Hello,

We build assembly and packing cells for small and mid-sized factories and sell them from a catalogue. We now want our own four-axis SCARA robot arm for them, about 400 a year. It is a mid-priced product: cost matters, but not above uptime.

It must reach 1000 mm and carry 20 kg; most customers will move 10 kg or less, fast. It should also pick as close as 280 mm from its shoulder axis, swing 120° each way there, and lift through 350 mm. We need 360°/s at the shoulder, 500°/s at the elbow, 1.9 m/s in the lift and 1500°/s at the tool, with 21.86 N m of turning torque there. It should return to a point within ±0.05 mm.

Our pedestals have four M12 threads on a 200 mm square and two 8 mm dowels, 150 mm apart, in line with the front threads. The cell roof is 1 m above the pedestal. Two people lift the arm in with a small hoist, so keep it under 60 kg. Grippers have a 25 mm H7 bore, 30 mm deep, with a set screw, and their hoses need a 15 mm passage down through the wrist. On the moving arm, customers want 12 signal wires, a camera connection, and two 6 mm and two 8 mm air lines.

The arm plugs into our separate control cabinet, which runs on single-phase 220 V and may draw 1.37 kW. The surroundings are dusty and sometimes splashed: IP54. A load must not fall when power fails, the arm must know its position after a weekend switched off, and routine care must not mean unbolting it.

We are a machining and assembly shop. There is money for one costly tool, not several, and two fitters build every arm by hand.

Regards

# The design

**Reach, fold and the moment at the shoulder**

Two links must add up to 1000 mm and fold to 280 mm. With 600 + 400 mm and the elbow folded 155°, the tool stops 291 mm from the shoulder, which is too far out. Equal links of 500 mm fold to 216 mm, but then a 20 kg load has an inertia of 5.0 kg m² about the elbow, against 4.05 with a 450 mm link. I take 550 + 450 mm: at 155° the tool is at 237 mm.

The worst static case is the arm stretched with 20 kg. I estimate 400 N m at the shoulder, half of it payload. Braking a descent adds to it: 21.3 kg of load and shaft at 10 m/s² and 1 m is 213 N m, so about 610 N m in all.

That moment and the ±0.05 mm choose the joints. One arc minute of play at the shoulder is 0.29 mm at the tool, so an ordinary planetary gearhead with a few minutes of play is out. I buy cycloidal reducers for both J1 and J2. Their built-in angular-contact bearings take 784 N m, which saves a separate slewing bearing. Above 10 kg the controller holds the lift to 10 m/s², which stays under that figure with some room.

J1 gets a 1 kW servo and 63:1: 3.18 N m × 63 = 200 N m, about 160 after losses, with 480 at peak. Against an estimated 34 kg m² at full stretch, that is 14 rad/s², so 360°/s comes after some 80° of swing. The motor's 5000 rpm allows 476°/s. J2 gets 750 W and 41:1, for 78 N m rated and up to 732°/s at the motor's limit; I rate the two axes at 420 and 580°/s. Ten M8 screws join each reducer to the inner arm by friction. With 12.4 kN left in each after settling, 12.4 kN × 0.15 × 339 mm (the sum of their radii) = 630 N m, above the 480 peak. The dowel only sets the angle.

**What has to ride at the wrist**

I could lift the whole arm on a column, but then every pick moves both links. A hollow ball-screw-spline shaft at the nose moves only itself and the load. It is 25 mm outside, as the grippers ask, with an 18 mm bore for their hoses. One nut lifts it and the other turns it.

The lead is 25 mm. At 1.9 m/s the screw nut turns at 4560 rpm; with a 20 mm lead it would need 5700, and the unit is good for 5200. A 400 W servo drives it through 32:36 teeth and gives about 320 N, against 209 N of hanging weight. Its 2.2 N m brake holds 2.2 × 36/32 × 2π/0.025 = 622 N, three times that weight.

For roll, a second 400 W servo works through a 16:1 gearhead and 22:30 teeth: 1.27 × 16 × 30/22 = 27.7 N m, or 24.1 after losses. At the 65 N m peak the belt pulls 65/0.0382 = 1700 N, so I use a 30 mm aramid-cord belt good for 2100 N.

Both motors could stand at the nose without belts. But the roll drive weighs 3.5 kg, and at 450 mm it adds 0.7 kg m² about the elbow; placed 86 mm from the elbow it adds 0.03. The lift motor stands at 190 mm. Belts it is, each tensioned by a slotted motor plate and a jack screw.

**Castings, and one mould**

Milled from solid, the base alone starts as a 38 kg block. Die casting would use up the tooling money. At 400 a year, sand casting in A356-T6 suits the base, the inner arm and the tub of the outer arm. It asks for patterns and core boxes, which cost far less than a die, and for draft, rounded corners, machining stock and openings through which the cores are held and cleaned out.

The inner arm is twisted whenever the elbow is bent, so it is a closed box, 156 × 86 mm with 10 mm walls. By the thin-wall formulas, the same section slit along its length would be about 75 times softer in twist. Four core holes in its floor are closed with pressed plugs.

The one costly tool goes to the outer arm's ABS cover, with its chimney round the shaft, panel opening and screw seats. The cover carries nothing: the conduit stands on a deck with two steel legs, and the user panel on its own leg. Most plates and brackets are laser cut and need no tooling.

**Fourteen lines across two turning joints**

Motor leads, signals and air make a bundle 26 mm across. The hole through the reducer's carrier is 20 mm and holds the input gear, so the lines can't go through the joints. They rise in a fixed tube 141 mm behind the shoulder, arch over in a conduit and enter the outer arm through a swivel above the elbow. They fill 45% of the 34 mm bore. Between the two clips, 287° of joint travel each way spreads over 1.25 m, which is 230°/m in cable made for 360°/m.

**Stops, sealing and care**

Screw heads in rubber sleeves stop J1 from 132.3° and J2 from 155.1°. A threaded nut on top of the shaft lands on a rubber buffer, and a clamped collar ends the upward travel.

Gaskets and O-rings close the base, panel and cover seam. The chimney is open at the top, so its floor is a cap over the screw nut with a greased felt wiper and a drain hose out through the arm's underside.

Lithium cells keep the encoders' turn counts. They sit on a hatch in the back of the base, which comes out on two screws with its lead still plugged in. Each cell can be changed while the other holds the count.

The fitters set the J1 drive, reducer and riser into the base, then the inner arm. The outer arm is built on the bench, lowered into the elbow and screwed from below. The harness tails go through the swivel, then cover, conduit and connector plate follow.

**Checked against the brief**

Two safety needs are missed, and both hold up the release: joint stops that end a full-speed run by themselves, and a lower collar on the lift that can't slide. The model that follows has neither; what has to be worked out is named below.

- Reach 1000 mm: met. Near limit 280 mm: met, 237. Shoulder ±120°: met, ±132°. Lift 350 mm: met, 400.
- 20 kg: to be tested. The lift's acceleration is limited above 10 kg, but with the shaft fully down, a 360°/s swing at full reach pulls the load outward with 790 N and bends the shaft with at least 350 N m. The elbow alone at 500°/s pulls with 685 N, and both joints together with far more. So the controller has to hold the force there to 200 N, a quarter of the first, however the two joints move: 180°/s for the shoulder alone, 268°/s for the elbow alone, and softer starts, as 14 rad/s² alone pushes with 280 N. The remaining 90 N m must be checked against the maker's limit for the nuts.
- Speeds: met with the shaft raised, at 420°/s, 580°/s, 2.15 m/s and 1590°/s. Missed with it fully down at full reach, where 200 N leaves the shoulder alone 256°/s and the elbow alone 381°/s with 10 kg; unless you allow that, shaft and nuts must grow. With 20 kg the lift needs 180 mm to reach 1.9 m/s. Lift and roll together at the brief's speeds ask 4810 rpm of the screw nut; both at my own maxima would ask 5425, so the controller holds that pair to 5200.
- Tool torque 21.86 N m: to be tested. The drive gives 24.1 after assumed losses, and with 20 kg hanging the lift screw's reaction takes 209 N × 0.025 m / 2π = 0.8 N m of it in one direction, which leaves 23.3. A 15:1 gearhead would leave 21.8, just too little. The controller holds the peak to 65 N m; the losses are still to be tested.
- ±0.05 mm: to be tested. That is 0.17 arc minute at the shoulder, so I first need the reducers' lost motion from their maker.
- Pedestal: met, 14 mm holes on a 200 mm square, 8 mm dowel holes 150 mm apart in the front line. Gripper seat: met, 25 h7 over 30 mm. Services: met, 12 pins, a camera socket, two 6 mm and two 8 mm air lines. Hose passage 15 mm: met, 18.
- Height 1 m: to be tested. The raised shaft ends at 879 mm, before the gripper's hoses bend over. The conduit peaks at 786 mm with the arm straight, but arches higher as the shoulder turns and brings its ends closer.
- Mass 60 kg: not shown. 53 kg is specified, not summed; the pieces have to be added up, and the first arm is to be weighed.
- 220 V, 1.37 kW: to be tested. The motors add up to 2.55 kW, so they can't all work at their rating for long. The cabinet has to cap their sum; what cycle that leaves is still to be reckoned.
- IP54: to be tested.
- Load held without power, position kept, cells and reducer grease changed with the robot bolted down: met.
- One costly tool: met. Mid price: not costed; quotes have to come first. Two fitters for 400 a year: not shown, the build has to be timed.

The weak spots stay open. The J1 and J2 stops are sized for half speed with 20 kg, and J1's screws are changed after such a hit. At full speed J1 carries about 910 J, and the cabinet must brake first. If it fails to, the arm can break through and strike someone, so both joints need stops that end a full-speed run with 20 kg by themselves. Their size has to be worked out, and may cost J1 some of its spare 12° and J2 up to 5°, where the tool still folds to 276 mm. The lower collar holds by friction alone, so a full-speed upward crash would slide it against the gripper right below, and could knock gripper and load off the shaft onto someone's hand. It must bear on a ring in a groove of the shaft, recessed into the collar so that the gripper keeps its 30 mm seat; the groove's depth has to be worked out, as it thins a 3.5 mm wall, and so has a thicker buffer: at 2.15 m/s, 21.3 kg of load and shaft bring 49 J onto 4 mm of rubber, and the spinning screw nut, pulleys and rotor add an estimated 30 J. The cover can't come right off until the harness tails are drawn back out of the conduit, which makes a belt change slow. That costs uptime, so the cover needs a sealed slot that lets it off past the harness.

design.py (build123d, millimetres) builds the pieces and their assembly, and ends with product, the parts list, where each made piece names the folder of its shop programs. Its other words: bodies: what moves as one, the first standing still; joins: how the copies of a body hold; joints: a tree, each at 0 in the pose drawn; holds_by: the pair that keeps a setting, or hand, or load; couples: gears, screws, belts and cables; cables: drawn only; order: each copy with the way it comes from, and how far; show: about six seconds of the product at work; stands: false if it is held, hung or bolted down; mounted: what a wall, door or bench holds; bends: pressed aside as the other moves; carries: the load of its use; yearly: how many are made in a year; spec: the ratings, loads, sizes and flows of such a product; drives: what moves each axis; tools: tool points with their payload; unit: two parts of one bought reducer or screw. Part 1 of 4:

FILE: design.py
"""Four-axis SCARA robot, 1000 mm reach, 20 kg payload. J1 stands on the origin and the arm is stretched along -y."""
import functools
import math

from build123d import *


def circle_of(count, radius, start=0):
    return [(radius * math.cos(a), radius * math.sin(a)) for a in (math.radians(start + 360 * k / count) for k in range(count))]


def both_sides(*points):
    return [(side * x, y) for x, y in points for side in (1, -1)]


def moved(points, x, y):
    return [(u + x, v + y) for u, v in points]


def pair_at(radius, angle):
    """Two points on a circle, so many degrees to each side of +y."""
    return both_sides((radius * math.sin(math.radians(angle)), radius * math.cos(math.radians(angle))))


def belt_centres(pitch, teeth, small, large):
    """Distance between two pulleys under a belt of so many teeth."""
    spare = (teeth - (small + large) / 2) * pitch
    return (spare + math.sqrt(spare ** 2 - 2 * ((large - small) * pitch / math.pi) ** 2)) / 4


# Axes
INNER_LINK, OUTER_LINK, STROKE, LEAD = 550, 450, 400, 25
J1_RATIO, J2_RATIO, GEARHEAD_RATIO = 63, 41, 16

# Shop standards
THREAD_PITCH = {3: 0.5, 4: 0.7, 5: 0.8, 6: 1, 8: 1.25, 12: 1.75, 16: 2}
TAP_DRILL = {3: 2.5, 4: 3.3, 5: 4.2, 6: 5, 8: 6.8, 12: 10.2, 16: 14}
THREAD_DEPTH = {4: 8.5, 5: 12, 6: 14}  # of blind holes
CLEARANCE = {3: 3.4, 4: 4.5, 5: 5.5, 6: 6.6, 8: 9}
DRILL_POINT = 140
FIT, LEAD_IN = 0.03, 0.5  # play of a pilot, taken off the shaft; chamfer at its mouth
TURNED_RING_LEAD, MILLED_RING_LEAD = (2, 20), (2, 30)  # length and angle of the lead-in of a bore that an O-ring enters
SHAFT_PLAY = 0.02  # of a motor's or gearhead's shaft and key in a plain hub; a taper bush closes it
PANEL_PLAY = 0.2  # of a fitting in a laser cut hole
STOCK, REAR_STOCK, SPOT_STOCK, DRAFT = 3, 5.5, 2, 1  # machining stock and draft of the castings
EDGE_CHAMFER, SEAM_CHAMFER = 0.5, 0.2  # on the cut edges of the castings that a hand meets, and on the one beside the seam's gasket
GASKET_T, GASKET_W, GASKET_SEAT, GASKET_PLAY = 2, 6, 1.4, 0.3  # foam in a rebate, squeezed 30% when its plate lands on the casting
RING_CORD, RING_SEAT, RING_ROOM = {12: 1, 14: 1, 16: 1, 25: 1.5, 32: 1.5, 40: 1.5}, 0.75, 1.4  # O-ring of a panel fitting by its thread; depth and width of its gland in cords
SEAL_WASHERS, SEAL_WASHER_T = {3: (3.6, 7.5), 4: (4.5, 7), 6: (6.7, 10), 8: (8.7, 16), 10: (10.35, 14), 16: (16.7, 24)}, 1  # under each screw that passes a sealed wall
LUG_T, LUG_D, LUG_L, LOCK_WASHER_T = 0.8, 4.2, 14, 0.5  # ring terminals of the earth leads
ZERO_W, ZERO_H, ZERO_R = 10, 5, 67  # notches on the far side of J1 and J2, which a key lines up to set the encoders' zero

# Hard stops: screw heads, the moving ones in rubber sleeves. They end an overrun from half speed with 20 kg; above that the cabinet's braking must act first.
# J1's are M16 of grade 12.9, sunk half their height into the castings: they touch at 132.3 degrees, are solid at 134.1, and can yield 3 mm more before the arm meets the riser.
# J2's is M12: it touches at 155.1 degrees and is solid at 156.7, short of the gland.
J1_STOP_M, J1_STOP_HEAD_D, J1_STOP_L, J1_STOP_SEAT_D, J1_STOP_BOSS_D, J1_SLEEVE_D = 16, 24, 25, 24.5, 34, 30
STOP_M, STOP_HEAD_D, STOP_L, STOP_BOSS_D, SLEEVE_D = 12, 18, 20, 28, 24
SLEEVE_H, SLEEVE_PLAY = 8, 0.1
J1_STOP_R, J2_STOP_R = 94, 110

# Base
FOOT_W, FOOT_FRONT, FOOT_T, FOOT_CHAMFER = 230, 110, 18, 12
RELIEF_W, RELIEF_H, RELIEF_CORNER = 172, 5, 10.5
FOOT_HOLES, FOOT_HOLE_D = both_sides((100, -87), (100, 113)), 14  # 200 mm square, for M12 floor bolts
FOOT_SPOT_D, FOOT_SPOT_Z = 25, 16.5  # seats for their ISO 7089 washers
FOOT_HOLE_LEAD = (0.3, 59)  # length and angle of the chamfer that a long drill's point leaves at their mouths
FOOT_DOWELS, FOOT_DOWEL_D = both_sides((75, -87)), 8
DOWEL_PAD_W = 20  # tongues that bring the dowel holes down to the floor
BASE_R, BASE_W, BASE_BACK, BASE_H = 93, 174, 172, 215
BASE_WALL, BASE_ROOF = 12, 15
BOSS_D, BOSS_Z = 152, 220
OPENING_R, OPENING_BACK = 66, 138  # in the underside
WINDOW_W, WINDOW_H, WINDOW_Z = 108, 146, 105  # in the back
NOTCHES, NOTCH_D, NOTCH_DEPTH = both_sides((79, 75)), 22, 8  # reliefs in the top edge
ACCESSORY_HOLES = both_sides((76, 163))
BASE_STOPS, BASE_STOP_SEAT = pair_at(J1_STOP_R, 21.5), BASE_H - 8.5
ROOF_BOSS_Z, BASE_CLIP_Y = 182, 99  # bosses under the roof, for the stops and the harness clip
BOTTOM_T, BOTTOM_R, BOTTOM_BACK = 2, 84, 159
BOTTOM_SCREWS = both_sides((30, -71), (71, -30), (77, 40), (77, 110), (40, 150))
REAR_W, REAR_H, REAR_T = 144, 184, 3
REAR_SCREWS = both_sides((65, -85), (65, 0), (65, 85)) + [(0, -85), (0, 85)]
REAR_POWER, REAR_ENCODER, REAR_USER, REAR_CAMERA, REAR_EARTH = (22, 2), (-24, 2), (22, -34), (-24, -34), (44, -28)
REAR_AIR_8, REAR_AIR_6 = both_sides((13, -60)), both_sides((38, -60))
# A hatch above the sockets carries the battery board, so that the cells are changed with the robot bolted down and plugged in
HATCH_Y, HATCH_H, HATCH_T, HATCH_OPENING = 52, 56, 4.5, (88, 40)
HATCH_SPIGOT, HATCH_PLAY = 1.5, 0.15  # centres it in the opening; play a side
HATCH_SCREWS, HATCH_THREAD = both_sides((65, 0)), 10  # they pass the connector plate into blind holes of the base, outside both gaskets
HATCH_SPOT_D, HATCH_FLOOR = 7, 2  # seats of the board's standoffs

# Riser and conduit
RISER_Y, RISER_D, RISER_BORE, RISER_H, RISER_HOLE_DEPTH = 141, 40, 34, 156, 22
RISER_SPIGOT_D, RISER_SPIGOT_L, RISER_SEAT_DEPTH, RISER_GLAND_D, RISER_GLAND_W = 39, 13, 10.5, 42, 2.7  # sealed in the base by a 2 mm O-ring, ISO 3601
RISER_PLATE, RISER_PLATE_T = [(-36, 101), (36, 101), (60, BASE_BACK), (-60, BASE_BACK)], 3
RISER_PLATE_SCREWS = both_sides((30, 108), (50, 164))
RISER_FLANGE_D, RISER_FLANGE_T, RISER_SCREWS = 60, 3, circle_of(4, 25.5, 45)
GLAND_D, GLAND_NUT_D, GLAND_H, CONDUIT_D, CONDUIT_BORE = 50, 53, 42, 42, 34
GLAND_THREAD, GLAND_PITCH, RISER_CHAMFER = 12, 1.5, 1  # M40 x 1.5 conduit thread
ELBOW_THREAD = 5.5  # ends inside the swivel's ring, clear of the socket that stands still
SWIVEL_D, SWIVEL_H, ELBOW_COLLAR, ELBOW_ANGLE, ELBOW_NUT, ELBOW_NUT_D = 52, 6, 3, 45, 27, 56
ELBOW_R, ELBOW_START, ELBOW_SEAT = 65, -10, 13  # one long bend from inside the swivel to the conduit's seat in the nut: 8 diameters for the innermost motor lead

# Joint unit of J1 and J2: heights from the seat of the reducer's case
ADAPTER_D, ADAPTER_RIM, ADAPTER_H, ADAPTER_PILOT, ADAPTER_PLAY = 134, 14, 28, 110, 0.1
ADAPTER_GROOVE_D, ADAPTER_GROOVE_W, ADAPTER_GROOVE_Z = 107, 2.7, -18.5  # for a 2 mm O-ring, ISO 3601
CASE_D, CASE_FLANGE_D, CASE_FLANGE_T, CASE_RECESS = 113, 133, 18, 9  # RV-type reducer, size 25
CASE_SCREWS, CASE_THREAD = circle_of(16, 61.5, 11.25), 14.5
DRAIN, DRAIN_M, DRAIN_THREAD = (-ADAPTER_D / 2, 0, -9.5), 6, 9  # in the adapter's rim; lets air and old grease out of the robot while the reducer is filled through the arm
CARRIER_D, CARRIER_Z, CARRIER_PILOT = 100, 49, 7
CARRIER_SCREWS = both_sides((38, 0), (34, 21.5), (34, -21.5), (24, 8.5), (24, -8.5))
CARRIER_SEATS = CARRIER_SCREWS + both_sides((28.5, 0))  # spot faces of their washers; the last pair clears the metal between them
CARRIER_DOWEL, CARRIER_DOWEL_D, CARRIER_DOWEL_L, CARRIER_DOWEL_OUT = (26, 30), 8, 16, 4  # clocks the arm once the pilot has centred it
CLOCK_HOLE_D, CLOCK_HOLE_DEPTH = 8.1, 5  # the dowel's hole in the arm
CRANK_Y, THROW, PINION_Z = 26, 1.2, 41
SEAL_SHAFT, SEAL_D, SEAL_W, SEAL_DEPTH, SEAL_RELIEF = 32, 47, 7, 7.5, 36  # DIN 3760 lip seal
# Servo frames 80 and 60: spigot, shaft, shaft length, bolt circle, screw, flange, key
SERVO = {80: (70, 19, 35, 90, 6, 10, 6), 60: (50, 14, 30, 70, 5, 8, 5)}
SPIGOT_H, MOTOR_SEAT_DEPTH, MOTOR_THREAD, ENCODER_L, BRAKE_L = 3, 3.5, 12, 22, 26
J1_STATOR_L, J2_STATOR_L, WRIST_STATOR_L = 103, 88, 62

# Inner arm
ARM_Z, ARM_W, ARM_H, ARM_EDGE = 225, 156, 86, 3
ARM_WALL, ARM_POCKET_D = 10, 141
HUB_D, HUB_FLOOR, HUB_BOSS_D, HUB_BORE, HUB_RIB, HUB_RIB_ANGLE, SPOT_D = 141, 70, 30, 20, 6, 54, 18
ARM_STOPS, ARM_STOP_SEAT, ARM_PAD_T, STUD_PAD_T = pair_at(J1_STOP_R, 170.3), 7.5, 33, 24
STUDS, STUD_D, STUD_H, ARM_ACCESSORY = moved(pair_at(J2_STOP_R, 12.9), 0, -INNER_LINK), 22, 11, (0, -432)
STUD_SEAT, STUD_SHANK_D, STUD_SHANK_L, STUD_PLAY, STUD_PRESS = ARM_H - 1.5, 16, 20, 0.1, 0.05
GREASE_PORT, GREASE_PITCH = 10, 1
CORE_HOLES, CORE_HOLE_D, PLUG_H, PLUG_PRESS = [(0, y) for y in (-135, -225, -325, -415)], 40, 8, 0.08
CAP_D, CAP_T, CAP_POCKET_D, CAP_SCREWS = 132, 2, 106, circle_of(4, 60, 45)
POCKET_DRAINS, POCKET_DRAIN_D, CAP_DRAIN_D = circle_of(4, 60), 6, 7  # from the floor of the J2 pocket out through the cap

# Outer arm: plans are (nose radius, half width, length behind J2, rear corner radius)
CHASSIS_Z, SEAM = 325, 76
PLAN_FLOOR, PLAN_SEAM = (56, 71, 68, 60), (58, 73, 70, 62)
CHASSIS_TOP, LIP_INSET, CHASSIS_WALL, CHASSIS_FLOOR, ELBOW_FLOOR = 79, 4.5, 7, 9, 20
SEAM_GASKET_T, SEAM_GASKET_W, SEAM_GAP, SEAM_GASKET_INSET = 4, 4, 2.8, 0.3  # foam under the cover's edge, squeezed 30%
NOSE_HOLES, NOSE_DEPTH = (9, 53), 9  # heights of two blind M5 holes for a camera
NOSE_RIB = (0, -47)  # stands behind them
CHASSIS_STOP, WELL_OUTLET = (0, -J2_STOP_R), (45, -380)
CHASSIS_EARTH = (48, 43)
BREATHER, BREATHER_M = (0, -340), 6  # in the floor: it vents the tub and lets condensate out
COVER_H, COVER_WALL, COVER_EDGE = 193, 3, 12
SKIRT_TOP, HOOD_FOOT, HOOD_TOP = (52, 65, 58, 35), (49.5, 68, 66, 51), (43, 61, 55, 28)
CROWN_R, CROWN_Y = 840, -90
CREASE_Y, CREASE_Z, CREASE_H = (-400, -90), (55, 119), 20
CHIMNEY_D, CHIMNEY_BORE, CHIMNEY_H = 64, 55, 154
BEAD_D, BEAD_TOP_D, BEAD_Z, BEAD_H = 63.5, 60, 146, 3  # round the chimney's mouth, where a bellows would be clipped on
CHIMNEY_FOOT_D, CHIMNEY_FOOT_WALL, CHIMNEY_ROOT_R = 62, 2, COVER_WALL / 2  # inside, the chimney goes on down to a gasket on the shaft well
GUARD_D, GUARD_Z, GUARD_T = 48.5, 138, 1.8  # a floor in the chimney lets the collar pass, but no finger
CONDUIT_HOLE, COVER_SCREWS = 54, both_sides((27, 27), (27, -27))
CONDUIT_RECESS_W, CONDUIT_RECESS_DEPTH = 42, 1.2  # from the conduit hole to the rear edge
PANEL_Y, PANEL_Z, PANEL_TILT, PANEL_OPENING = -242, 171, 10, (58, 96)
PANEL_SCREWS, PANEL_SCREW_Z = both_sides((32, 51), (32, -51)), 6.5
PANEL_LAMP, PANEL_BUTTON, PANEL_VISION, PANEL_USER = (-13, -34), (14, -34), (0, -14), (0, 21)
PANEL_AIR_6, PANEL_AIR_8 = both_sides((17.5, 6)), both_sides((17.5, 36))
VISION_CUTOUT, VISION_SCREWS = (19.6, 11), both_sides((12.5, 0))  # D-sub 9
JACK_POST_H, JACK_THREAD = 4.8, (2.845, 0.635)  # UNC 4-40
PANEL_W, PANEL_T, PANEL_BACK, PANEL_LEG_Y, PANEL_FOOT_W, PANEL_FOOT_END = 76, 3, 57, -305, 110, -328
PANEL_GASKET, PANEL_GASKET_W, PANEL_GASKET_NOTCH = (56, 95), 6, 7.8
PANEL_FEET = both_sides((48, -320))
DECK_W, DECK_L, DECK_T, DECK_SINK_D, DECK_SCREWS = 86, 72, 5, 9.2, both_sides((33.5, -14), (33.5, 18))
DECK_RING_D, DECK_GROOVE_W, DECK_GROOVE_DEPTH = 55, 3, 1.5  # a 2 mm O-ring seals the cover round the conduit hole
LEG_Y, LEG_W, LEG_T, LEG_X, LEG_TOP_X, LEG_FOOT_X = 2, 56, 4, 43, 27.5, 63
LEG_FEET = both_sides((56, -16), (56, 20))
LEG_CORNER = 7  # cut off the top flange, under the tips of the cover screws

# Shaft unit: heights from the underside of the chassis
SHAFT_D, SHAFT_BORE, SHAFT_L, SHAFT_Z = 25, 18, 640, -86
COLLAR_D, COLLAR_H, LOWER_COLLAR_Z, COLLAR_SLIT, PINCH_Y, PINCH_SEAT, PINCH_HEAD_D = 45, 12, 30, 2, 17, 5, 7.5
BUFFER_D, BUFFER_T = 40, 4
SHAFT_PITCH, SHAFT_ROOT_D = 1.5, 22.4  # M25 x 1.5 for the stop nut on the shaft's top; the bottom of the ball track
DROP_BUFFER_D, DROP_BUFFER_BORE, DROP_BUFFER_T, DROP_BUFFER_GAP = 46, 33, 10, 6  # what the stop nut lands on; it is open toward the drain
NUT_RING_D, NUT_RING_L, NUT_FLANGE_D, NUT_FLANGE_T, NUT_D, NUT_TAIL_D = 56, 30, 72, 6, 45, 42  # 2525 screw-spline unit
NUT_SCREWS, PULLEY_SCREWS = circle_of(6, 32), circle_of(4, 18, 45)
SPLINE_PAD_D, SPLINE_SEAT, SPLINE_FACE, SPLINE_NUT_L, SCREW_FACE, SCREW_NUT_L = 86, 11, 30, 67, 70, 55
NUT_PLATE_T, NUT_PLATE_W, NUT_PLATE_BACK, NUT_RECESS, NUT_PLATE_BORE = 12, 107, 54, 3, 50
NUT_PLATE_SCREWS, NUT_PLATE_DOWELS, DOWEL_D, DOWEL_DEPTH = both_sides((34.3, -34.3), (48.5, 32)), both_sides((48.5, 45)), 5, 10
DOWEL_SEAT = DOWEL_D - FIT  # the dowels are tight in the chassis and slide in the nut plate
# A well caps the screw nut and is the chimney's floor. Its felt ring wipes the shaft down to the bottom of the tracks; what that sheds runs off the neck, through the buffer's gap and down the drain
WELL_D, WELL_FLOOR, WELL_NECK_D, WELL_H, WELL_ROOMS = 74, 37.5, 32, 40.5, ((NUT_RING_D, 25), (NUT_TAIL_D + 2, 31.5))
WIPER_D, WIPER_T, WIPER_Z = 33, 4, 32.5
WELL_DRAIN_R, WELL_DRAIN_D, WELL_DRAIN_Z, NIPPLE_THREAD, HOSE_D = 25.3, 4, 30.5, 9, 6
WELL_THREAD, WELL_HEAD_D, WELL_HEAD_DEPTH = 11, 8, 4.5  # its screws come up through the nut plate and the bearing's flange
CHIMNEY_GASKET_BORE, CHIMNEY_GASKET_D, CHIMNEY_GASKET_T, CHIMNEY_GAP = 55, 68, 6, 4.2  # foam, squeezed 30% along the shaft, so that the cover may shrink or grow 1.5 mm across it

# Belt drives
# HTD 5M and 8M: pitch line over the tips, back over the pitch line, width and depth of a groove, radius of the tips
HTD, TOOTH_PLAY = {5: (0.572, 1.168, 3.1, 2.1, 0.6), 8: (0.686, 1.554, 5.25, 3.6, 1)}, 0.05
LIFT_PITCH, LIFT_TEETH, LIFT_PINION_TEETH, LIFT_BELT_TEETH, LIFT_BELT_W, LIFT_BELT_Z, LIFT_PULLEY_H, LIFT_RECESS = 5, 36, 32, 138, 15, 67, 18.5, 6
ROLL_PITCH, ROLL_TEETH, ROLL_PINION_TEETH, ROLL_BELT_TEETH, ROLL_BELT_W, ROLL_BELT_Z, ROLL_PULLEY_H, ROLL_RECESS = 8, 30, 22, 117, 30, 39, 32, 7.5
PULLEY_BORE, PULLEY_FLANGE_T, BELT_PLAY, HEAD_ROOM_D, HEAD_ROOM_H = 26, 1.5, 1, 47, 5.5
# Each pinion sits on a slit taper bush, 1:8, that an end screw holds to its shaft. Four screws at 4 kN each draw it shut: 84 N m by friction alone against J4's 48
BUSH_D, BUSH_L, BUSH_TAPER, BUSH_FLANGE_D, BUSH_FLANGE_T, BUSH_SLIT, BUSH_STOP, BUSH_GAP = 26, 20, 1 / 8, 41, 5, 1.5, 1, 1.5
BUSH_SCREWS, BUSH_THREAD, END_THREAD = circle_of(4, 17, 45), 12, 14
LIFT_Y = belt_centres(LIFT_PITCH, LIFT_BELT_TEETH, LIFT_PINION_TEETH, LIFT_TEETH) - OUTER_LINK
ROLL_Y = belt_centres(ROLL_PITCH, ROLL_BELT_TEETH, ROLL_PINION_TEETH, ROLL_TEETH) - OUTER_LINK
ROLL_LEDGE, LEDGE_W = 60, 116
PLATE_W, PLATE_L, PLATE_T, PLATE_SLOTS, SLOT_TRAVEL = 112, 72, 8, both_sides((46, 24), (46, -24)), 6
BAR_Y, BAR_L, BAR_W, BAR_H, BAR_SCREWS, JACK_L = -47, 108, 16, 10, both_sides((46, 0)), 30  # J4's belt asks 1700 N of the jack, which is 183 MPa in the bar
GEARHEAD_D, GEARHEAD_L, GEARHEAD_SPIGOT, GEARHEAD_SPIGOT_H, GEARHEAD_SCREWS = 70, 84, 52, 5, circle_of(4, 31, 45)  # planetary gearhead
GEARHEAD_SHAFT, GEARHEAD_OUT, GEARHEAD_KEY = 16, 36, 5

# Boards
BOARD_T, STANDOFF_L = 1.6, 8
BATTERY_BOARD, BATTERY_BOARD_HOLES, BATTERY_HOLDERS = (84, 38), both_sides((38, 15), (38, -15)), [(0, -9), (0, 9)]
BRAKE_BOARD, BRAKE_BOARD_HOLES, BRAKE_BOARD_Z = (64, 48), both_sides((28, 20), (28, -20)), 42
BRAKE_PLUGS = {"supply": (-16, 12), "J3": (20, 12), "J4": (20, -12), "button": (-16, -12), "lamp": (2, -12)}  # on the brake board
BATTERY_PLUG = (35, 0)  # on the battery board

# Each lead of the harness: diameter, colour, and its place in the tight bundle, across and toward the outside of the arch
HARNESS = {"J2 power": (6.5, "orange", -1.2, -9.7), "J2 encoder": (5.5, "green", 2.1, -4.7), "J3 power": (6.5, "orange", -7, -6.8), "J3 encoder": (5.5, "green", 6.7, -7.8),
           "J4 power": (6.5, "orange", -4.2, -0.8), "J4 encoder": (5.5, "green", 4.6, 0.2), "brakes": (5, "grey", 0.1, 3), "earth": (3, "yellow", -2.1, -5), "user": (6, "grey", 9.6, -2.9), "vision": (5.5, "violet", -10.1, -1.7),
           "air 8 right": (8, "blue", 4.4, 7.9), "air 8 left": (8, "blue", -3.6, 8.3), "air 6 right": (6, "blue", 9.5, 3.1), "air 6 left": (6, "blue", -9.2, 4)}
# The bundle is 26 mm across when tight. Two 25 mm clips grip it, one in the base and one in the outer arm; between them it lies loose, and fills 45% of the conduit
CLIP_D, CLIP_W, CLIP_WALL, CLIP_TAB_T, CLIP_REACH, CLIP_Z, CLIP_KEY_HOLE, CLIP_POST_L = 25, 15, 3, 2, 21.5, 176, 8, 25
CLIP_AXIS, CLIP_THREAD, BUNDLE_BEND, BUNDLE_SPREAD = CLIP_D / 2 + CLIP_WALL, 12, 30, 1.2

# Heights that follow from the stack
J1_SEAT, J2_SEAT = BOSS_Z + ADAPTER_RIM, CHASSIS_Z - ADAPTER_RIM
J1_FACE, J2_FACE = J1_SEAT + CARRIER_Z - ARM_Z, J2_SEAT - CARRIER_Z - ARM_Z
ARM_FLOOR = HUB_FLOOR - J1_FACE
ELBOW_DOWEL = (-CARRIER_DOWEL[0], CARRIER_DOWEL[1] - INNER_LINK)
LEG_H = SEAM + COVER_H - COVER_WALL - DECK_T - CHASSIS_TOP
PANEL_H = SEAM + PANEL_Z - CHASSIS_TOP
SCREW_SEAT = CHASSIS_TOP + NUT_PLATE_T - NUT_RECESS
CHIMNEY_FOOT_Z = SCREW_SEAT + NUT_FLANGE_T + WELL_FLOOR + CHIMNEY_GAP - SEAM
CLIP_X = LEG_X - CLIP_POST_L - CLIP_AXIS
LIFT_SHAFT_END = CHASSIS_TOP + PLATE_T - SERVO[60][2] - LIFT_BELT_Z  # from the middle of its belt
ROLL_SHAFT_END = ROLL_LEDGE + PLATE_T - GEARHEAD_OUT - ROLL_BELT_Z
UP, DOWN = (0, 0, 1), (0, 0, -1)
ON_FLOOR = (Align.CENTER, Align.CENTER, Align.MIN)


# Features that many pieces share

def half_section(*points):
    with BuildSketch(Plane.XZ) as section:
        Polygon(*points, align=None)
    return section.sketch


def rod(d, z0, z1, spots=((0, 0),), mode=Mode.ADD):
    with Locations(*[(x, y, z0) for x, y in spots]):
        Cylinder(d / 2, z1 - z0, align=ON_FLOOR, mode=mode)


def bore(d, z0, z1, spots=((0, 0),)):
    rod(d, z0, z1, spots, Mode.SUBTRACT)


def sink(points, way, *section):
    """Holes of one half section, given as (radius, depth), that go in along way."""
    tool = Solid.revolve(Face(Wire.make_polygon([(r, 0, depth) for r, depth in section])), 360, Axis.Z)
    with Locations(*[Plane(point, z_dir=way) for point in points]):
        add(tool, mode=Mode.SUBTRACT)


def at_height(spots, z):
    return [(x, y, z) for x, y in spots]


def core_depth(size, depth):
    return depth + 3 * THREAD_PITCH[size]


def point_length(d):
    return d / 2 / math.tan(math.radians(DRILL_POINT / 2))


def tapped(points, way, size, depth=None):
    depth = depth or THREAD_DEPTH[size]
    r, end = TAP_DRILL[size] / 2, core_depth(size, depth)
    sink(points, way, (0, 0), (size / 2, 0), (size / 2, depth), (r, depth), (r, end), (0, end + point_length(2 * r)))


def flare(length, angle):
    return length * math.tan(math.radians(angle))


def seat(point, way, d, depth, lead=(LEAD_IN, 45)):
    """A pilot bore with its lead-in."""
    mouth = d / 2 + flare(*lead)
    sink([point], way, (0, -1), (mouth, -1), (mouth, 0), (d / 2, lead[0]), (d / 2, depth), (0, depth))


def reamed(points, way, d, depth):
    r = round(d - 0.2, 1) / 2
    sink(points, way, (0, 0), (d / 2, 0), (d / 2, depth), (r, depth), (r, depth + 1), (0, depth + 1 + point_length(2 * r)))


def ring_groove(root, width, z):
    with BuildSketch(Plane.XY.offset(z)) as groove:
        Circle(root)
        Circle(root / 2, mode=Mode.SUBTRACT)
    extrude(groove.sketch, width / 2, both=True, mode=Mode.SUBTRACT)


def zero_notch(y, z):
    with BuildSketch(Plane.XY.offset(z)) as notch:
        with Locations((-ZERO_R - ZERO_W, y)):
            SlotCenterToCenter(2 * ZERO_W, ZERO_W)
    extrude(notch.sketch, ZERO_H, mode=Mode.SUBTRACT)


def outlines(part, plane):
    """The outer wires of the faces that lie in a plane."""
    return [face.outer_wire() for face in part.faces().filter_by(plane) if abs(plane.to_local_coords(face.center()).Z) < 0.01]


def outline_edges(part, *planes):
    return [edge for plane in planes for wire in outlines(part, plane) for edge in wire.edges()]


def between(a, b, t):
    return tuple(u + (v - u) * t for u, v in zip(a, b))


def arch(radius, half, back):
    """Round in front, boxed behind."""
    with BuildSketch() as plan:
        Circle(radius)
        Rectangle(2 * half, back, align=(Align.CENTER, Align.MIN))
    return plan.sketch


def rounded_arch(radius, back, corner):
    with BuildSketch() as plan:
        add(arch(radius, radius, back))
        fillet(plan.vertices().group_by(Axis.Y)[-1], corner)
    return plan.sketch


def bent_strip(points, thickness):
    """Section of a sheet along its middle line; the inside radius is one thickness."""
    with BuildSketch() as section:
        with BuildLine():
            FilletPolyline(*points, radius=1.5 * thickness)
        trace(line_width=thickness)
    return section.sketch


# Base

def opening_plan(wider=0):
    return rounded_arch(OPENING_R + wider, OPENING_BACK + wider, 15 + wider)


def window_plan(wider=0):
    with BuildSketch() as plan:
        RectangleRounded(WINDOW_W + 2 * wider, WINDOW_H + 2 * wider, 10 + wider)
    return plan.sketch


def hatch_plan(wider=0):
    with BuildSketch() as plan:
        RectangleRounded(*(side + 2 * wider for side in HATCH_OPENING), 3 + wider)
    return plan.sketch


def relief_plan():
    x, y = FOOT_DOWELS[0]
    with BuildSketch() as plan:
        Rectangle(RELIEF_W, 2 * (BASE_BACK + 40))
        with Locations(*both_sides((x + DOWEL_PAD_W, y))):
            SlotCenterToCenter(2 * DOWEL_PAD_W, DOWEL_PAD_W, mode=Mode.SUBTRACT)
        fillet([v for v in plan.vertices() if abs(v.X) > x + 1 and abs(v.Y - y) < DOWEL_PAD_W], RELIEF_CORNER)
    return plan.sketch


def base_plan(inset, back):
    with BuildSketch() as plan:
        add(arch(BASE_R - inset, BASE_W / 2 - inset, back))
        fillet([v for v in plan.vertices() if 1 < v.Y < BASE_R], 20)
        if inset:
            fillet(plan.vertices().group_by(Axis.Y)[-1], 8)
    return plan.sketch


@functools.cache
def base_casting():
    """The outside as cast, with stock below, on top and behind."""
    back = BASE_BACK + REAR_STOCK
    with BuildPart() as body:
        with BuildSketch(Plane.XY.offset(-STOCK)) as foot:
            with Locations((0, -FOOT_FRONT)):
                Rectangle(FOOT_W, FOOT_FRONT + back + 6, align=(Align.CENTER, Align.MIN))
            chamfer(foot.vertices().group_by(Axis.Y)[0], FOOT_CHAMFER)
        extrude(amount=FOOT_T + STOCK, taper=DRAFT)
        extrude(Plane.XY.offset(FOOT_T) * base_plan(0, back), BASE_H + STOCK - FOOT_T, taper=DRAFT)
        fillet(body.faces().filter_by(Plane.XY).group_by(Axis.Z)[1][0].inner_wires()[0].edges(), 3)
        with BuildSketch(Plane.XY.offset(BASE_H + STOCK)):
            Circle(BOSS_D / 2 + STOCK)
        extrude(amount=BOSS_Z - BASE_H, taper=3 * DRAFT)
        fillet(body.faces().filter_by(Plane.XY).group_by(Axis.Z)[-2][0].inner_wires()[0].edges(), 2)
        split(bisect_by=Plane((0, back, FOOT_T), z_dir=(0, 1, math.tan(math.radians(DRAFT)))).offset(-0.05), keep=Keep.BOTTOM)
    return body.part


@functools.cache
def base_room():
    """What the core leaves free: the room, the opening below it and the window behind."""
    with BuildPart() as room:
        extrude(Plane.XY.offset(FOOT_T) * base_plan(BASE_WALL, BASE_BACK - BASE_WALL), BASE_H - BASE_ROOF - FOOT_T, taper=DRAFT)
        fillet(room.faces().filter_by(Plane.XY).edges(), 5)
        with BuildSketch(Plane.XY.offset(ROOF_BOSS_Z)):
            with Locations(*BASE_STOPS):
                Circle(J1_STOP_BOSS_D / 2)
            with Locations((CLIP_REACH, BASE_CLIP_Y)):
                Circle(CLIP_W / 2 + 2)
        extrude(amount=BASE_H - ROOF_BOSS_Z, taper=-3 * DRAFT, mode=Mode.SUBTRACT)
        fillet([edge for wire in room.faces().sort_by(Axis.Z)[-1].inner_wires() for edge in wire.edges()], 2)
        extrude(Plane.XY.offset(-STOCK) * opening_plan(), FOOT_T + 2 * STOCK)
        extrude(Plane.XZ.offset(-OPENING_BACK) * Pos(0, WINDOW_Z) * window_plan(), -50)
    return room.part


@functools.cache
def base_faced():
    """The casting, faced below, behind and on top, with the relief between its pads."""
    with BuildPart() as base:
        add(base_casting())
        add(base_room(), mode=Mode.SUBTRACT)
        with Locations((0, BASE_BACK, 0)):
            Box(400, 400, BOSS_Z, align=(Align.CENTER, Align.MAX, Align.MIN), mode=Mode.INTERSECT)
        with BuildSketch(Plane.XY.offset(BASE_H)):
            Circle(250)
            Circle(BOSS_D / 2, mode=Mode.SUBTRACT)
        extrude(amount=10, mode=Mode.SUBTRACT)
        extrude(relief_plan(), RELIEF_H, mode=Mode.SUBTRACT)
    return base.part


def make_base():
    with BuildPart() as base:
        add(base_faced())
        relief_front = ShapeList(outline_edges(base.part, Plane.XY.offset(RELIEF_H))).sort_by(Axis.Y)[0]
        chamfer([relief_front, *outline_edges(base.part, Plane.XY, Plane.XY.offset(BASE_H), Plane.XY.offset(BOSS_Z), Plane.XZ.offset(-BASE_BACK))], EDGE_CHAMFER)
        extrude(Plane.XY.offset(RELIEF_H) * opening_plan(GASKET_W), GASKET_SEAT, mode=Mode.SUBTRACT)  # rebates for the gaskets
        extrude(Plane.XZ.offset(-BASE_BACK) * Pos(0, WINDOW_Z) * window_plan(GASKET_W), GASKET_SEAT, mode=Mode.SUBTRACT)
        for point in at_height(FOOT_HOLES, FOOT_SPOT_Z):
            seat(point, DOWN, FOOT_HOLE_D, FOOT_SPOT_Z, FOOT_HOLE_LEAD)
        for point in at_height(FOOT_HOLES[:2], FOOT_T):
            seat(point, DOWN, FOOT_SPOT_D, FOOT_T - FOOT_SPOT_Z, (EDGE_CHAMFER, 45))
        bore(FOOT_SPOT_D, FOOT_SPOT_Z, 2 * FOOT_T, FOOT_HOLES[2:])  # the wall leaves no room for a chamfer mill here; the washers stand 1 mm above these rims
        bore(FOOT_DOWEL_D, 0, FOOT_T, FOOT_DOWELS)
        tapped(at_height(BOTTOM_SCREWS, RELIEF_H), UP, 4)
        seat((0, 0, BOSS_Z), DOWN, ADAPTER_PILOT, 25, MILLED_RING_LEAD)
        zero_notch(0, BOSS_Z - ZERO_H)
        tapped(at_height(CASE_SCREWS, BOSS_Z), DOWN, 5, CASE_THREAD)
        bore(J1_STOP_M, ROOF_BOSS_Z, BASE_H, BASE_STOPS)
        bore(J1_STOP_SEAT_D, BASE_STOP_SEAT, BASE_H, BASE_STOPS)
        tapped([(CLIP_REACH, BASE_CLIP_Y, ROOF_BOSS_Z)], UP, 6, CLIP_THREAD)
        for point in at_height(NOTCHES, BASE_H):
            seat(point, DOWN, NOTCH_D, NOTCH_DEPTH, (EDGE_CHAMFER, 45))
        tapped(at_height(RISER_PLATE_SCREWS + moved(RISER_SCREWS, 0, RISER_Y), BASE_H), DOWN, 4)
        tapped(at_height(ACCESSORY_HOLES, BASE_H), DOWN, 5)
        for d, depth in ((RISER_BORE, RISER_HOLE_DEPTH), (RISER_SPIGOT_D + PANEL_PLAY, RISER_SEAT_DEPTH), (RISER_GLAND_D, RISER_GLAND_W)):
            bore(d, BASE_H - depth, BASE_H, [(0, RISER_Y)])
        tapped([(x, BASE_BACK, WINDOW_Z + z) for x, z in REAR_SCREWS], (0, -1, 0), 4)
        tapped([(x, BASE_BACK, WINDOW_Z + HATCH_Y + z) for x, z in HATCH_SCREWS], (0, -1, 0), 4, HATCH_THREAD)
    return base.part


def make_bottom_plate():
    with BuildPart() as plate:
        extrude(rounded_arch(BOTTOM_R, BOTTOM_BACK, 10), BOTTOM_T)
        bore(CLEARANCE[4], 0, BOTTOM_T, BOTTOM_SCREWS)
    return plate.part


def foam_frame(plan):
    with BuildPart() as gasket:
        with BuildSketch():
            add(plan(GASKET_W - GASKET_PLAY))
            add(plan(GASKET_PLAY), mode=Mode.SUBTRACT)
        extrude(amount=GASKET_T)
    return gasket.part


def make_bottom_gasket():
    return foam_frame(opening_plan)


def make_rear_gasket():
    return foam_frame(window_plan)


def make_hatch_gasket():
    return foam_frame(hatch_plan)


def make_connector_plate():
    with BuildPart() as plate:
        with BuildSketch():
            RectangleRounded(REAR_W, REAR_H, 6)
            with Locations((0, HATCH_Y)):
                add(hatch_plan(), mode=Mode.SUBTRACT)
        extrude(amount=REAR_T)
        bore(CLEARANCE[4], 0, REAR_T, REAR_SCREWS + moved(HATCH_SCREWS, 0, HATCH_Y) + [REAR_EARTH])
        for thread, spots in ((32, [REAR_POWER]), (25, [REAR_ENCODER]), (16, [REAR_USER, REAR_CAMERA] + REAR_AIR_8), (14, REAR_AIR_6)):
            bore(thread + PANEL_PLAY, 0, REAR_T, spots)
    return plate.part


def make_battery_hatch():
    with BuildPart() as hatch:  # its outer face lies on z = 0
        with BuildSketch():
            RectangleRounded(REAR_W, HATCH_H, 6)
        extrude(amount=HATCH_T)
        extrude(Plane.XY.offset(HATCH_T) * hatch_plan(GASKET_W), -GASKET_SEAT, mode=Mode.SUBTRACT)  # rebate for the gasket, round the spigot
        extrude(hatch_plan(-HATCH_PLAY), HATCH_T + HATCH_SPIGOT)
        chamfer(hatch.faces().sort_by(Axis.Z)[-1].edges(), LEAD_IN)
        bore(HATCH_SPOT_D, HATCH_FLOOR, HATCH_T + HATCH_SPIGOT, BATTERY_BOARD_HOLES)
        bore(CLEARANCE[3], 0, HATCH_FLOOR, BATTERY_BOARD_HOLES)
        bore(CLEARANCE[4], 0, HATCH_T, HATCH_SCREWS)
    return hatch.part


def make_riser_plate():
    with BuildPart() as plate:
        with BuildSketch() as plan:
            Polygon(*RISER_PLATE, align=None)
            fillet(plan.vertices(), 4)
        extrude(amount=RISER_PLATE_T)
        bore(CLEARANCE[4], 0, RISER_PLATE_T, RISER_PLATE_SCREWS + moved(RISER_SCREWS, 0, RISER_Y))
        bore(RISER_SPIGOT_D + PANEL_PLAY, 0, RISER_PLATE_T, [(0, RISER_Y)])
    return plate.part


def make_riser_flange():
    with BuildPart() as flange:
        rod(RISER_FLANGE_D, 0, RISER_FLANGE_T)
        bore(RISER_D + PANEL_PLAY, 0, RISER_FLANGE_T)
        bore(CLEARANCE[4], 0, RISER_FLANGE_T, RISER_SCREWS)
    return flange.part


def make_riser():
    with BuildPart() as riser:
        rod(RISER_D, 0, RISER_H)  # M40 x 1.5 at the top, for the conduit gland
        rod(RISER_SPIGOT_D, -RISER_SPIGOT_L, 0)
        chamfer(riser.edges().filter_by(GeomType.CIRCLE).sort_by(Axis.Z)[-1], RISER_CHAMFER)
        chamfer(riser.edges().filter_by(GeomType.CIRCLE).sort_by(Axis.Z)[0], RISER_CHAMFER)
        bore(RISER_BORE, -RISER_SPIGOT_L, RISER_H)
    return riser.part


# Joint unit of J1 and J2

def motor_screws(frame):
    return circle_of(4, SERVO[frame][3] / 2, 45)


def make_motor_adapter():
    with BuildPart() as adapter:
        rod(ADAPTER_D, -ADAPTER_RIM, 0)
        rod(ADAPTER_PILOT - ADAPTER_PLAY, -ADAPTER_H, -ADAPTER_RIM)
        rims = adapter.edges().filter_by(GeomType.CIRCLE).group_by(Axis.Z)
        chamfer(rims[0] + rims[-1], LEAD_IN)
        ring_groove(ADAPTER_GROOVE_D, ADAPTER_GROOVE_W, ADAPTER_GROOVE_Z)
        seat((0, 0, 0), DOWN, CASE_D, CASE_RECESS, TURNED_RING_LEAD)
        seat((0, 0, -CASE_RECESS), DOWN, SEAL_D, SEAL_DEPTH)
        seat((0, 0, -ADAPTER_H), UP, SERVO[80][0], MOTOR_SEAT_DEPTH)
        bore(SEAL_RELIEF, -ADAPTER_H, 0)
        bore(CLEARANCE[5], -ADAPTER_RIM, 0, CASE_SCREWS)
        tapped(at_height(motor_screws(80), -ADAPTER_H), UP, 6, MOTOR_THREAD)
        tapped([DRAIN], (1, 0, 0), DRAIN_M, DRAIN_THREAD)
    return adapter.part


def make_reducer_case():
    r = (CASE_D - FIT) / 2
    with BuildPart() as case:
        revolve(half_section((52.5, -7), (r - 0.5, -7), (r, -6.5), (r, -5), (55, -5), (55, -2.3), (r, -2.3), (r, 0), (r, 40), (52.5, 40), (52.5, 21), (50, 21), (50, 3), (52.5, 3)), Axis.Z)
        rod(CASE_FLANGE_D, 0, CASE_FLANGE_T)
        bore(100, 0, 21)
        bore(105, 0, 3)
        bore(CLEARANCE[5], 0, CASE_FLANGE_T, CASE_SCREWS)
    return case.part


def make_reducer_carrier():
    cranks = [(0, CRANK_Y), (0, -CRANK_Y)]
    with BuildPart() as carrier:
        rod(85 - 2 * FIT, -7, 3)
        with BuildSketch(Plane.XY.offset(3)):  # posts through the discs
            with Locations(*both_sides((30, 0))):
                RectangleRounded(18, 28, 5)
        extrude(amount=18)
        rod(85 - 2 * FIT, 21, 32)
        rod(95, 32, 41)
        rod(CARRIER_D - FIT, 41, CARRIER_Z)
        chamfer(carrier.edges().sort_by(Axis.Z)[-1], LEAD_IN)
        bore(31, -7, 3)
        bore(20, 3, CARRIER_Z)
        bore(14, -7, CARRIER_Z, cranks)
        bore(38, 34, CARRIER_Z, cranks)
        bore(8, 33, CARRIER_Z, CARRIER_SCREWS)
        bore(CARRIER_DOWEL_D - FIT, CARRIER_Z + CARRIER_DOWEL_OUT - CARRIER_DOWEL_L, CARRIER_Z, [CARRIER_DOWEL])
        revolve(half_section((46, CARRIER_Z - 1.5), (48.7, CARRIER_Z - 1.5), (48.7, CARRIER_Z), (46, CARRIER_Z)), Axis.Z, mode=Mode.SUBTRACT)  # O-ring groove
    return carrier.part


def make_main_bearing():
    with BuildPart() as bearing:  # angular contact, 85 x 105 x 10
        revolve(half_section((42.5, 0), (46, 0), (46, 1), (49, 1), (49, 0), (52.5, 0), (52.5, 10), (49, 10), (49, 9), (46, 9), (46, 10), (42.5, 10)), Axis.Z)
    return bearing.part


def make_cycloid_disc():
    with BuildPart() as disc:
        with BuildSketch():
            Circle(50 - THROW - 0.1)
            Circle(15.7, mode=Mode.SUBTRACT)
            with Locations((0, CRANK_Y), (0, -CRANK_Y)):
                Circle(8.55, mode=Mode.SUBTRACT)
            with Locations(*both_sides((30, 0))):
                RectangleRounded(21, 31, 6.5, mode=Mode.SUBTRACT)
        extrude(amount=8)
    return disc.part


def make_crankshaft():
    with BuildPart() as crank:
        rod(13.9, -6, 35)
        rod(17, 3.5, 11.5, [(THROW, 0)])
        rod(17, 12.5, 20.5, [(-THROW, 0)])
        rod(35.8, 35, PINION_Z)  # spur gear
    return crank.part


def keyway(d, key, z0, z1):
    bore(d, z0, z1)
    with Locations((0, 0, z0)):
        Box(d / 2 + key / 2 - 0.2, key, z1 - z0, align=(Align.MIN, Align.CENTER, Align.MIN), mode=Mode.SUBTRACT)


def make_input_gear():
    _, shaft, out, _, _, _, key = SERVO[80]
    with BuildPart() as gear:  # it enters the lip seal from the motor's side, taper first
        revolve(half_section((0, -22), (SEAL_SHAFT / 2, -22), (SEAL_SHAFT / 2, -10), (14, -4.5), (14, 10), (7, 10), (7, 33), (8, 34), (8, PINION_Z), (0, PINION_Z)), Axis.Z)
        keyway(shaft, key, -22, out - ADAPTER_H)
        bore(CLEARANCE[6], 0, PINION_Z)
    return gear.part


def make_output_seal():
    with BuildPart() as seal:
        revolve(half_section((46.9, 4), (49, 0), (52.6, 0), (52.6, 6), (49, 6)), Axis.Z)
    return seal.part


def make_shaft_seal():
    r, h = SEAL_SHAFT / 2, SEAL_D / 2
    with BuildPart() as seal:
        revolve(half_section((h - 0.6, 0), (h, 0.7), (h, SEAL_W), (h - 2.4, SEAL_W), (h - 2.4, 2), (r + 2.5, 2), (r + 2.5, 6.6), (r + 1.6, 6.6), (r, 5), (r + 1.5, 0)), Axis.Z)
    return seal.part


# Servo motors: the flange's face lies on z = 0 and the shaft points to +z

def servo_plan(frame):
    with BuildSketch() as plan:
        Rectangle(frame, frame)
        with Locations(*circle_of(4, SERVO[frame][3] / 2 + 3, 45)):  # flutes for the screws and their driver
            Circle(frame / 8 + 1, mode=Mode.SUBTRACT)
    return plan.sketch


def servo_socket(frame, z, side, way=1):
    """Place of a keyed socket, its mouth toward local +z: behind the 80 frame, beside the 60 frame."""
    if frame == 80:
        return Plane((7.5 * side, frame / 2 + 6, z - 8), x_dir=(1, 0, 0), z_dir=DOWN)
    return Plane((side * (frame / 2 + 6), 8 * way, z), x_dir=(1, 0, 0), z_dir=(0, way, 0))


def socket(place):
    with Locations(place):
        Box(13, 13, 16, align=(Align.CENTER, Align.CENTER, Align.MAX))
        Cylinder(4.5, 14, mode=Mode.SUBTRACT)
        Box(2, 5.5, 14, align=(Align.CENTER, Align.MIN, Align.CENTER), mode=Mode.SUBTRACT)


def make_stator(frame, length):
    spigot, shaft, _, _, screw, flange, _ = SERVO[frame]
    with BuildPart() as stator:
        with BuildSketch():
            RectangleRounded(frame, frame, frame / 9)
        extrude(amount=-flange)
        extrude(Plane.XY.offset(-length) * servo_plan(frame), length - flange)
        rod(spigot - FIT, 0, SPIGOT_H)
        chamfer(stator.edges().sort_by(Axis.Z)[-1], LEAD_IN)
        bore(shaft + 1.1, -length, SPIGOT_H)  # bearings in both end shields
        bore(0.55 * frame + 1, 10 - length, -14)
        bore(CLEARANCE[screw], -flange, 0, motor_screws(frame))
        socket(servo_socket(frame, 12 - length, 1))
    return stator.part

def make_rotor(frame, length, brake=0):
    _, shaft, out, _, screw, _, key = SERVO[frame]
    tail = -length - brake
    with BuildPart() as rotor:
        rod(shaft - SHAFT_PLAY, 0, out)
        chamfer(rotor.edges().sort_by(Axis.Z)[-1], LEAD_IN)
        rod(shaft + 1, -length, SPIGOT_H)
        rod(0.55 * frame, 11 - length, -15)  # magnets
        rod(9, tail - 10, -length)
        rod(30, tail - 10, tail - 8)  # code disc
        if brake:
            rod(40, -length - 8, -length - 4)  # friction disc
        with BuildSketch(Plane.YZ):  # DIN 6885 key
            with Locations((0, out / 2 + 3)):
                SlotOverall(out - 10, key - SHAFT_PLAY, 90)
        extrude(amount=shaft / 2 + key / 2 - 0.5)
        bore(screw, out - END_THREAD, out)
    return rotor.part


def make_brake(frame):
    with BuildPart() as brake:
        extrude(servo_plan(frame), -BRAKE_L)
        bore(41, -8.2, 0)
        bore(10, -BRAKE_L, 0)
        socket(servo_socket(frame, -BRAKE_L / 2, -1, -1))
    return brake.part


def make_encoder(frame):
    with BuildPart() as encoder:
        extrude(servo_plan(frame), -ENCODER_L)
        bore(40, -12, 0)
        socket(servo_socket(frame, -ENCODER_L / 2, -1))
    return encoder.part


# Inner arm

def hub_sectors():
    with BuildSketch() as sectors:
        Circle(HUB_D / 2)
        Circle(HUB_BOSS_D / 2, mode=Mode.SUBTRACT)
        for side in (1, -1):
            Rectangle(ARM_W, HUB_RIB, rotation=side * HUB_RIB_ANGLE, mode=Mode.SUBTRACT)
        fillet(sectors.vertices(), 4)
    return sectors.sketch


def cone_pocket(d, y, z0, z1):
    """A cast pocket that opens at z0 and has its floor at z1."""
    depth, r = abs(z1 - z0), d / 2 - abs(z1 - z0) * math.tan(math.radians(1.5 * DRAFT))
    sink([(0, y, z0)], UP if z1 > z0 else DOWN, (0, 0), (d / 2, 0), (r, depth - 1.5), (r - 1.5, depth), (0, depth))


@functools.cache
def arm_casting():
    """The outside as cast, with stock on the underside and in the seats."""
    with BuildPart() as body:
        with BuildSketch(Plane.XY.offset(-STOCK)):
            with Locations((0, -INNER_LINK / 2)):
                SlotCenterToCenter(INNER_LINK, ARM_W, 90)
        extrude(amount=ARM_H + STOCK, taper=DRAFT)
        fillet(body.faces().sort_by(Axis.Z)[-1].edges(), ARM_EDGE)
        with BuildPart(mode=Mode.SUBTRACT) as pockets:
            for sector in hub_sectors().faces():
                extrude(Plane.XY.offset(ARM_H) * sector, HUB_FLOOR + SPOT_STOCK - ARM_H, taper=2 * DRAFT)
            fillet(pockets.edges().group_by(Axis.Z)[0], 2)
        cone_pocket(ARM_POCKET_D + 1, 0, -STOCK, J1_FACE - CARRIER_PILOT)
        cone_pocket(ARM_POCKET_D, -INNER_LINK, ARM_H, J2_FACE + CARRIER_PILOT)
        cone_pocket(CAP_POCKET_D, -INNER_LINK, -STOCK, J2_FACE - ARM_FLOOR - SPOT_STOCK)
    return body.part


@functools.cache
def arm_room():
    """The two cored cells of the box girder, with pads for the stops."""
    with BuildPart() as room:
        with BuildSketch(Plane.XY.offset(ARM_WALL)) as cells:
            with Locations((0, -INNER_LINK / 2)):
                Rectangle(ARM_W - 2 * ARM_WALL, INNER_LINK)
                Rectangle(ARM_W, ARM_WALL - 1, mode=Mode.SUBTRACT)
            with Locations((0, 0), (0, -INNER_LINK)):
                Circle(ARM_POCKET_D / 2 + ARM_WALL, mode=Mode.SUBTRACT)
            fillet(cells.vertices(), 8)
        extrude(amount=ARM_H - 2 * ARM_WALL, taper=DRAFT)
        fillet(room.faces().filter_by(Plane.XY).edges(), 4)
        for (x, y), z, t, boss, hub in ((ARM_STOPS[0], 0, ARM_PAD_T, J1_STOP_BOSS_D, 0), (STUDS[0], ARM_H - STUD_PAD_T, STUD_PAD_T, STOP_BOSS_D, -INNER_LINK)):
            with BuildSketch(Plane.XY.offset(z)):
                with Locations((0, (2 * y + hub) / 3)):
                    RectangleRounded(2 * x + boss + 4, abs(y - hub) * 2 / 3 + boss + 6, 14)
            extrude(amount=t, mode=Mode.SUBTRACT)
    return room.part


def make_inner_arm():
    elbow = lambda spots: moved(spots, 0, -INNER_LINK)
    with BuildPart() as arm:
        add(arm_casting())
        add(arm_room(), mode=Mode.SUBTRACT)
        split(bisect_by=Plane.XY)
        chamfer(arm.faces().sort_by(Axis.Z)[0].edges(), EDGE_CHAMFER)
        seat((0, 0, J1_FACE - CARRIER_PILOT), UP, CARRIER_D, CARRIER_PILOT)
        seat((0, -INNER_LINK, J2_FACE + CARRIER_PILOT), DOWN, CARRIER_D, CARRIER_PILOT)
        bore(CLEARANCE[8], J1_FACE, HUB_FLOOR, CARRIER_SCREWS)
        bore(SPOT_D, HUB_FLOOR, ARM_H, CARRIER_SEATS)
        seat((0, 0, ARM_H), DOWN, HUB_BORE, ARM_H - HUB_FLOOR, (EDGE_CHAMFER, 45))
        bore(GREASE_PORT, J1_FACE, HUB_FLOOR)  # M10 x 1
        bore(CLEARANCE[8], 0, J2_FACE, elbow(CARRIER_SCREWS))
        bore(SPOT_D, 0, J2_FACE - ARM_FLOOR, elbow(CARRIER_SEATS))
        bore(HUB_BORE, 0, J2_FACE - ARM_FLOOR, elbow([(0, 0)]))
        bore(GREASE_PORT, 0, J2_FACE, elbow([(0, 0)]))
        tapped(at_height(elbow(CAP_SCREWS), 0), UP, 4)
        bore(POCKET_DRAIN_D, 0, J2_FACE + CARRIER_PILOT, elbow(POCKET_DRAINS))
        r = CLOCK_HOLE_D / 2
        for point, inward in (((*CARRIER_DOWEL, J1_FACE), UP), ((*ELBOW_DOWEL, J2_FACE), DOWN)):
            sink([point], inward, (0, 0), (r + LEAD_IN, 0), (r, LEAD_IN), (r, CLOCK_HOLE_DEPTH), (0, CLOCK_HOLE_DEPTH + point_length(CLOCK_HOLE_D)))
        bore(J1_STOP_M, 0, ARM_PAD_T, ARM_STOPS)
        bore(J1_STOP_SEAT_D, 0, ARM_STOP_SEAT, ARM_STOPS)
        bore(STUD_D, STUD_SEAT, ARM_H, STUDS)
        for x, y in STUDS:
            seat((x, y, STUD_SEAT), DOWN, STUD_SHANK_D, STUD_PAD_T)
        tapped([(*ARM_ACCESSORY, ARM_H)], DOWN, 6)
        zero_notch(0, 0)
        zero_notch(-INNER_LINK, ARM_H - ZERO_H)
        for x, y in CORE_HOLES:
            seat((x, y, 0), UP, CORE_HOLE_D, ARM_WALL + 1)
    return arm.part


def make_stop_stud():
    with BuildPart() as stud:
        rod(STUD_D - STUD_PLAY, 0, STUD_H)
        rod(STUD_SHANK_D + STUD_PRESS, -STUD_SHANK_L, 0)
        rims = stud.edges().filter_by(GeomType.CIRCLE).group_by(Axis.Z)
        chamfer(rims[0] + rims[-1], LEAD_IN)
    return stud.part


def make_stop_sleeve():
    return make_ring(STOP_HEAD_D + SLEEVE_PLAY, SLEEVE_D, SLEEVE_H)


def make_j1_stop_sleeve():
    return make_ring(J1_STOP_HEAD_D + SLEEVE_PLAY, J1_SLEEVE_D, SLEEVE_H)


def make_elbow_cap():
    with BuildPart() as cap:
        rod(CAP_D, 0, CAP_T)
        bore(CLEARANCE[4], 0, CAP_T, CAP_SCREWS)
        bore(CAP_DRAIN_D, 0, CAP_T, POCKET_DRAINS)
    return cap.part


def make_core_plug():
    with BuildPart() as plug:  # DIN 443
        rod(CORE_HOLE_D + PLUG_PRESS, 0, PLUG_H)
        chamfer(plug.edges().sort_by(Axis.Z)[-1], 1)
        bore(CORE_HOLE_D - 2.4, 0, PLUG_H - 1.2)
    return plug.part


# Outer arm: J2 is the origin

def plan_corners(plan, inset=0):
    """Tip of the nose, both ends of the flank, middle and end of the rear corner."""
    nose, half, tail, corner = (v - inset for v in plan)
    run, rise = OUTER_LINK + tail - corner, half - corner
    lean = math.atan2(rise, run) + math.asin((corner - nose) / math.hypot(run, rise))
    on_arc = lambda x, y, r, a: (x + r * math.cos(a), y + r * math.sin(a))
    return [(0, -OUTER_LINK - nose), on_arc(0, -OUTER_LINK, nose, -lean), *(on_arc(rise, tail - corner, corner, a) for a in (-lean, math.pi / 4, math.pi / 2))]


def plan_wire(front, rear, z_front, z_rear, side=()):
    tip, cheek = (Vector(*p, z_front) for p in front[:2])
    flank, bend, back = (Vector(*p, z_rear) for p in rear[2:])
    left = lambda p: Vector(-p.X, p.Y, p.Z)
    run = lambda points: Edge.make_spline(points, parameters=[k / (len(points) - 1) for k in range(len(points))]) if side else Edge.make_line(*points)
    points = [cheek, *side, flank]
    return Wire([Edge.make_three_point_arc(left(cheek), tip, cheek), run(points), Edge.make_three_point_arc(flank, bend, back), Edge.make_line(back, left(back)),
                 Edge.make_three_point_arc(left(back), left(bend), left(flank)), run([left(p) for p in points[::-1]])])


def plan_face(plan, z, inset=0):
    corners = plan_corners(plan, inset)
    return Face(plan_wire(corners, corners, z, z))


def seam_band(z, outer, inner):
    return plan_face(PLAN_SEAM, z, outer) - plan_face(PLAN_SEAM, z, inner)


def chassis_plan(z):
    return between(PLAN_FLOOR, PLAN_SEAM, z / SEAM)


def drive_screws(y):
    """Screws of a motor plate, and of the tension bar in front of it."""
    return moved(PLATE_SLOTS, 0, y), moved(BAR_SCREWS, 0, y + BAR_Y)


def at_shaft(spots):
    return moved(spots, 0, -OUTER_LINK)


def chassis_bosses():
    """Bosses along the wall: screw line, first and last screw, radius."""
    x, reach = PLATE_SLOTS[0]
    return [(x, LIFT_Y + BAR_Y, LIFT_Y - reach, 7.5), (x, LIFT_Y + reach, LIFT_Y + reach, 7.5), (x, ROLL_Y + BAR_Y, ROLL_Y - reach, 7.5), (x, ROLL_Y + reach, ROLL_Y + reach, 7.5),
            (NUT_PLATE_DOWELS[0][0], NUT_PLATE_SCREWS[2][1] - OUTER_LINK, NUT_PLATE_DOWELS[0][1] - OUTER_LINK, 6), *((u, v, v, 6.5) for u, v in (PANEL_FEET[0], LEG_FEET[0], LEG_FEET[2], CHASSIS_EARTH))]


@functools.cache
def chassis_casting():
    with BuildPart() as body:
        loft([plan_face(chassis_plan(z), z) for z in (-STOCK, CHASSIS_TOP + STOCK)], ruled=True)
    return body.part


@functools.cache
def chassis_room():
    """The cored inside of the tub, round its bosses and the pads of both joints."""
    top = CHASSIS_TOP + STOCK
    with BuildPart() as room:
        with BuildSketch(Plane.XY.offset(top)):
            add(plan_face(chassis_plan(top), 0, CHASSIS_WALL))
            for x, first, last, r in chassis_bosses():
                with Locations(*both_sides((x - r + 30, (first + last) / 2))):
                    RectangleRounded(60, last - first + 2 * r, r - 0.5, mode=Mode.SUBTRACT)
            for x, y in NUT_PLATE_SCREWS[:2] + [NOSE_RIB]:
                with Locations(Location((x, y - OUTER_LINK), math.degrees(math.atan2(y, x))) * Pos(10, 0)):
                    SlotCenterToCenter(20, 12, mode=Mode.SUBTRACT)
            offset(amount=-5.5)  # rounds every corner between boss and wall
            offset(amount=5.5)
        extrude(amount=CHASSIS_FLOOR - top, taper=1.5 * DRAFT)
        fillet(room.faces().sort_by(Axis.Z)[0].edges(), 3)
        with BuildSketch(Plane.XY.offset(ROLL_LEDGE + STOCK)):  # J4's bosses are lower
            add(plan_face(chassis_plan(top), 0, CHASSIS_WALL - 0.2))
            with Locations((0, ROLL_Y + (BAR_Y + PLATE_SLOTS[0][1]) / 2)):
                Rectangle(200, PLATE_SLOTS[0][1] - BAR_Y + 26, mode=Mode.INTERSECT)
        extrude(amount=top - ROLL_LEDGE - STOCK)
        with BuildPart(mode=Mode.SUBTRACT):
            rod(ADAPTER_D + 12, 0, ELBOW_FLOOR)
            with Locations((0, CHASSIS_STOP[1] / 2, 0)):
                Box(18, -CHASSIS_STOP[1], ELBOW_FLOOR, align=ON_FLOOR)
            rod(STOP_BOSS_D, 0, ELBOW_FLOOR, [CHASSIS_STOP])
            rod(2 * PLAN_SEAM[0] - 4, 0, SPLINE_SEAT + SPOT_STOCK, [(0, -OUTER_LINK)])
    return room.part
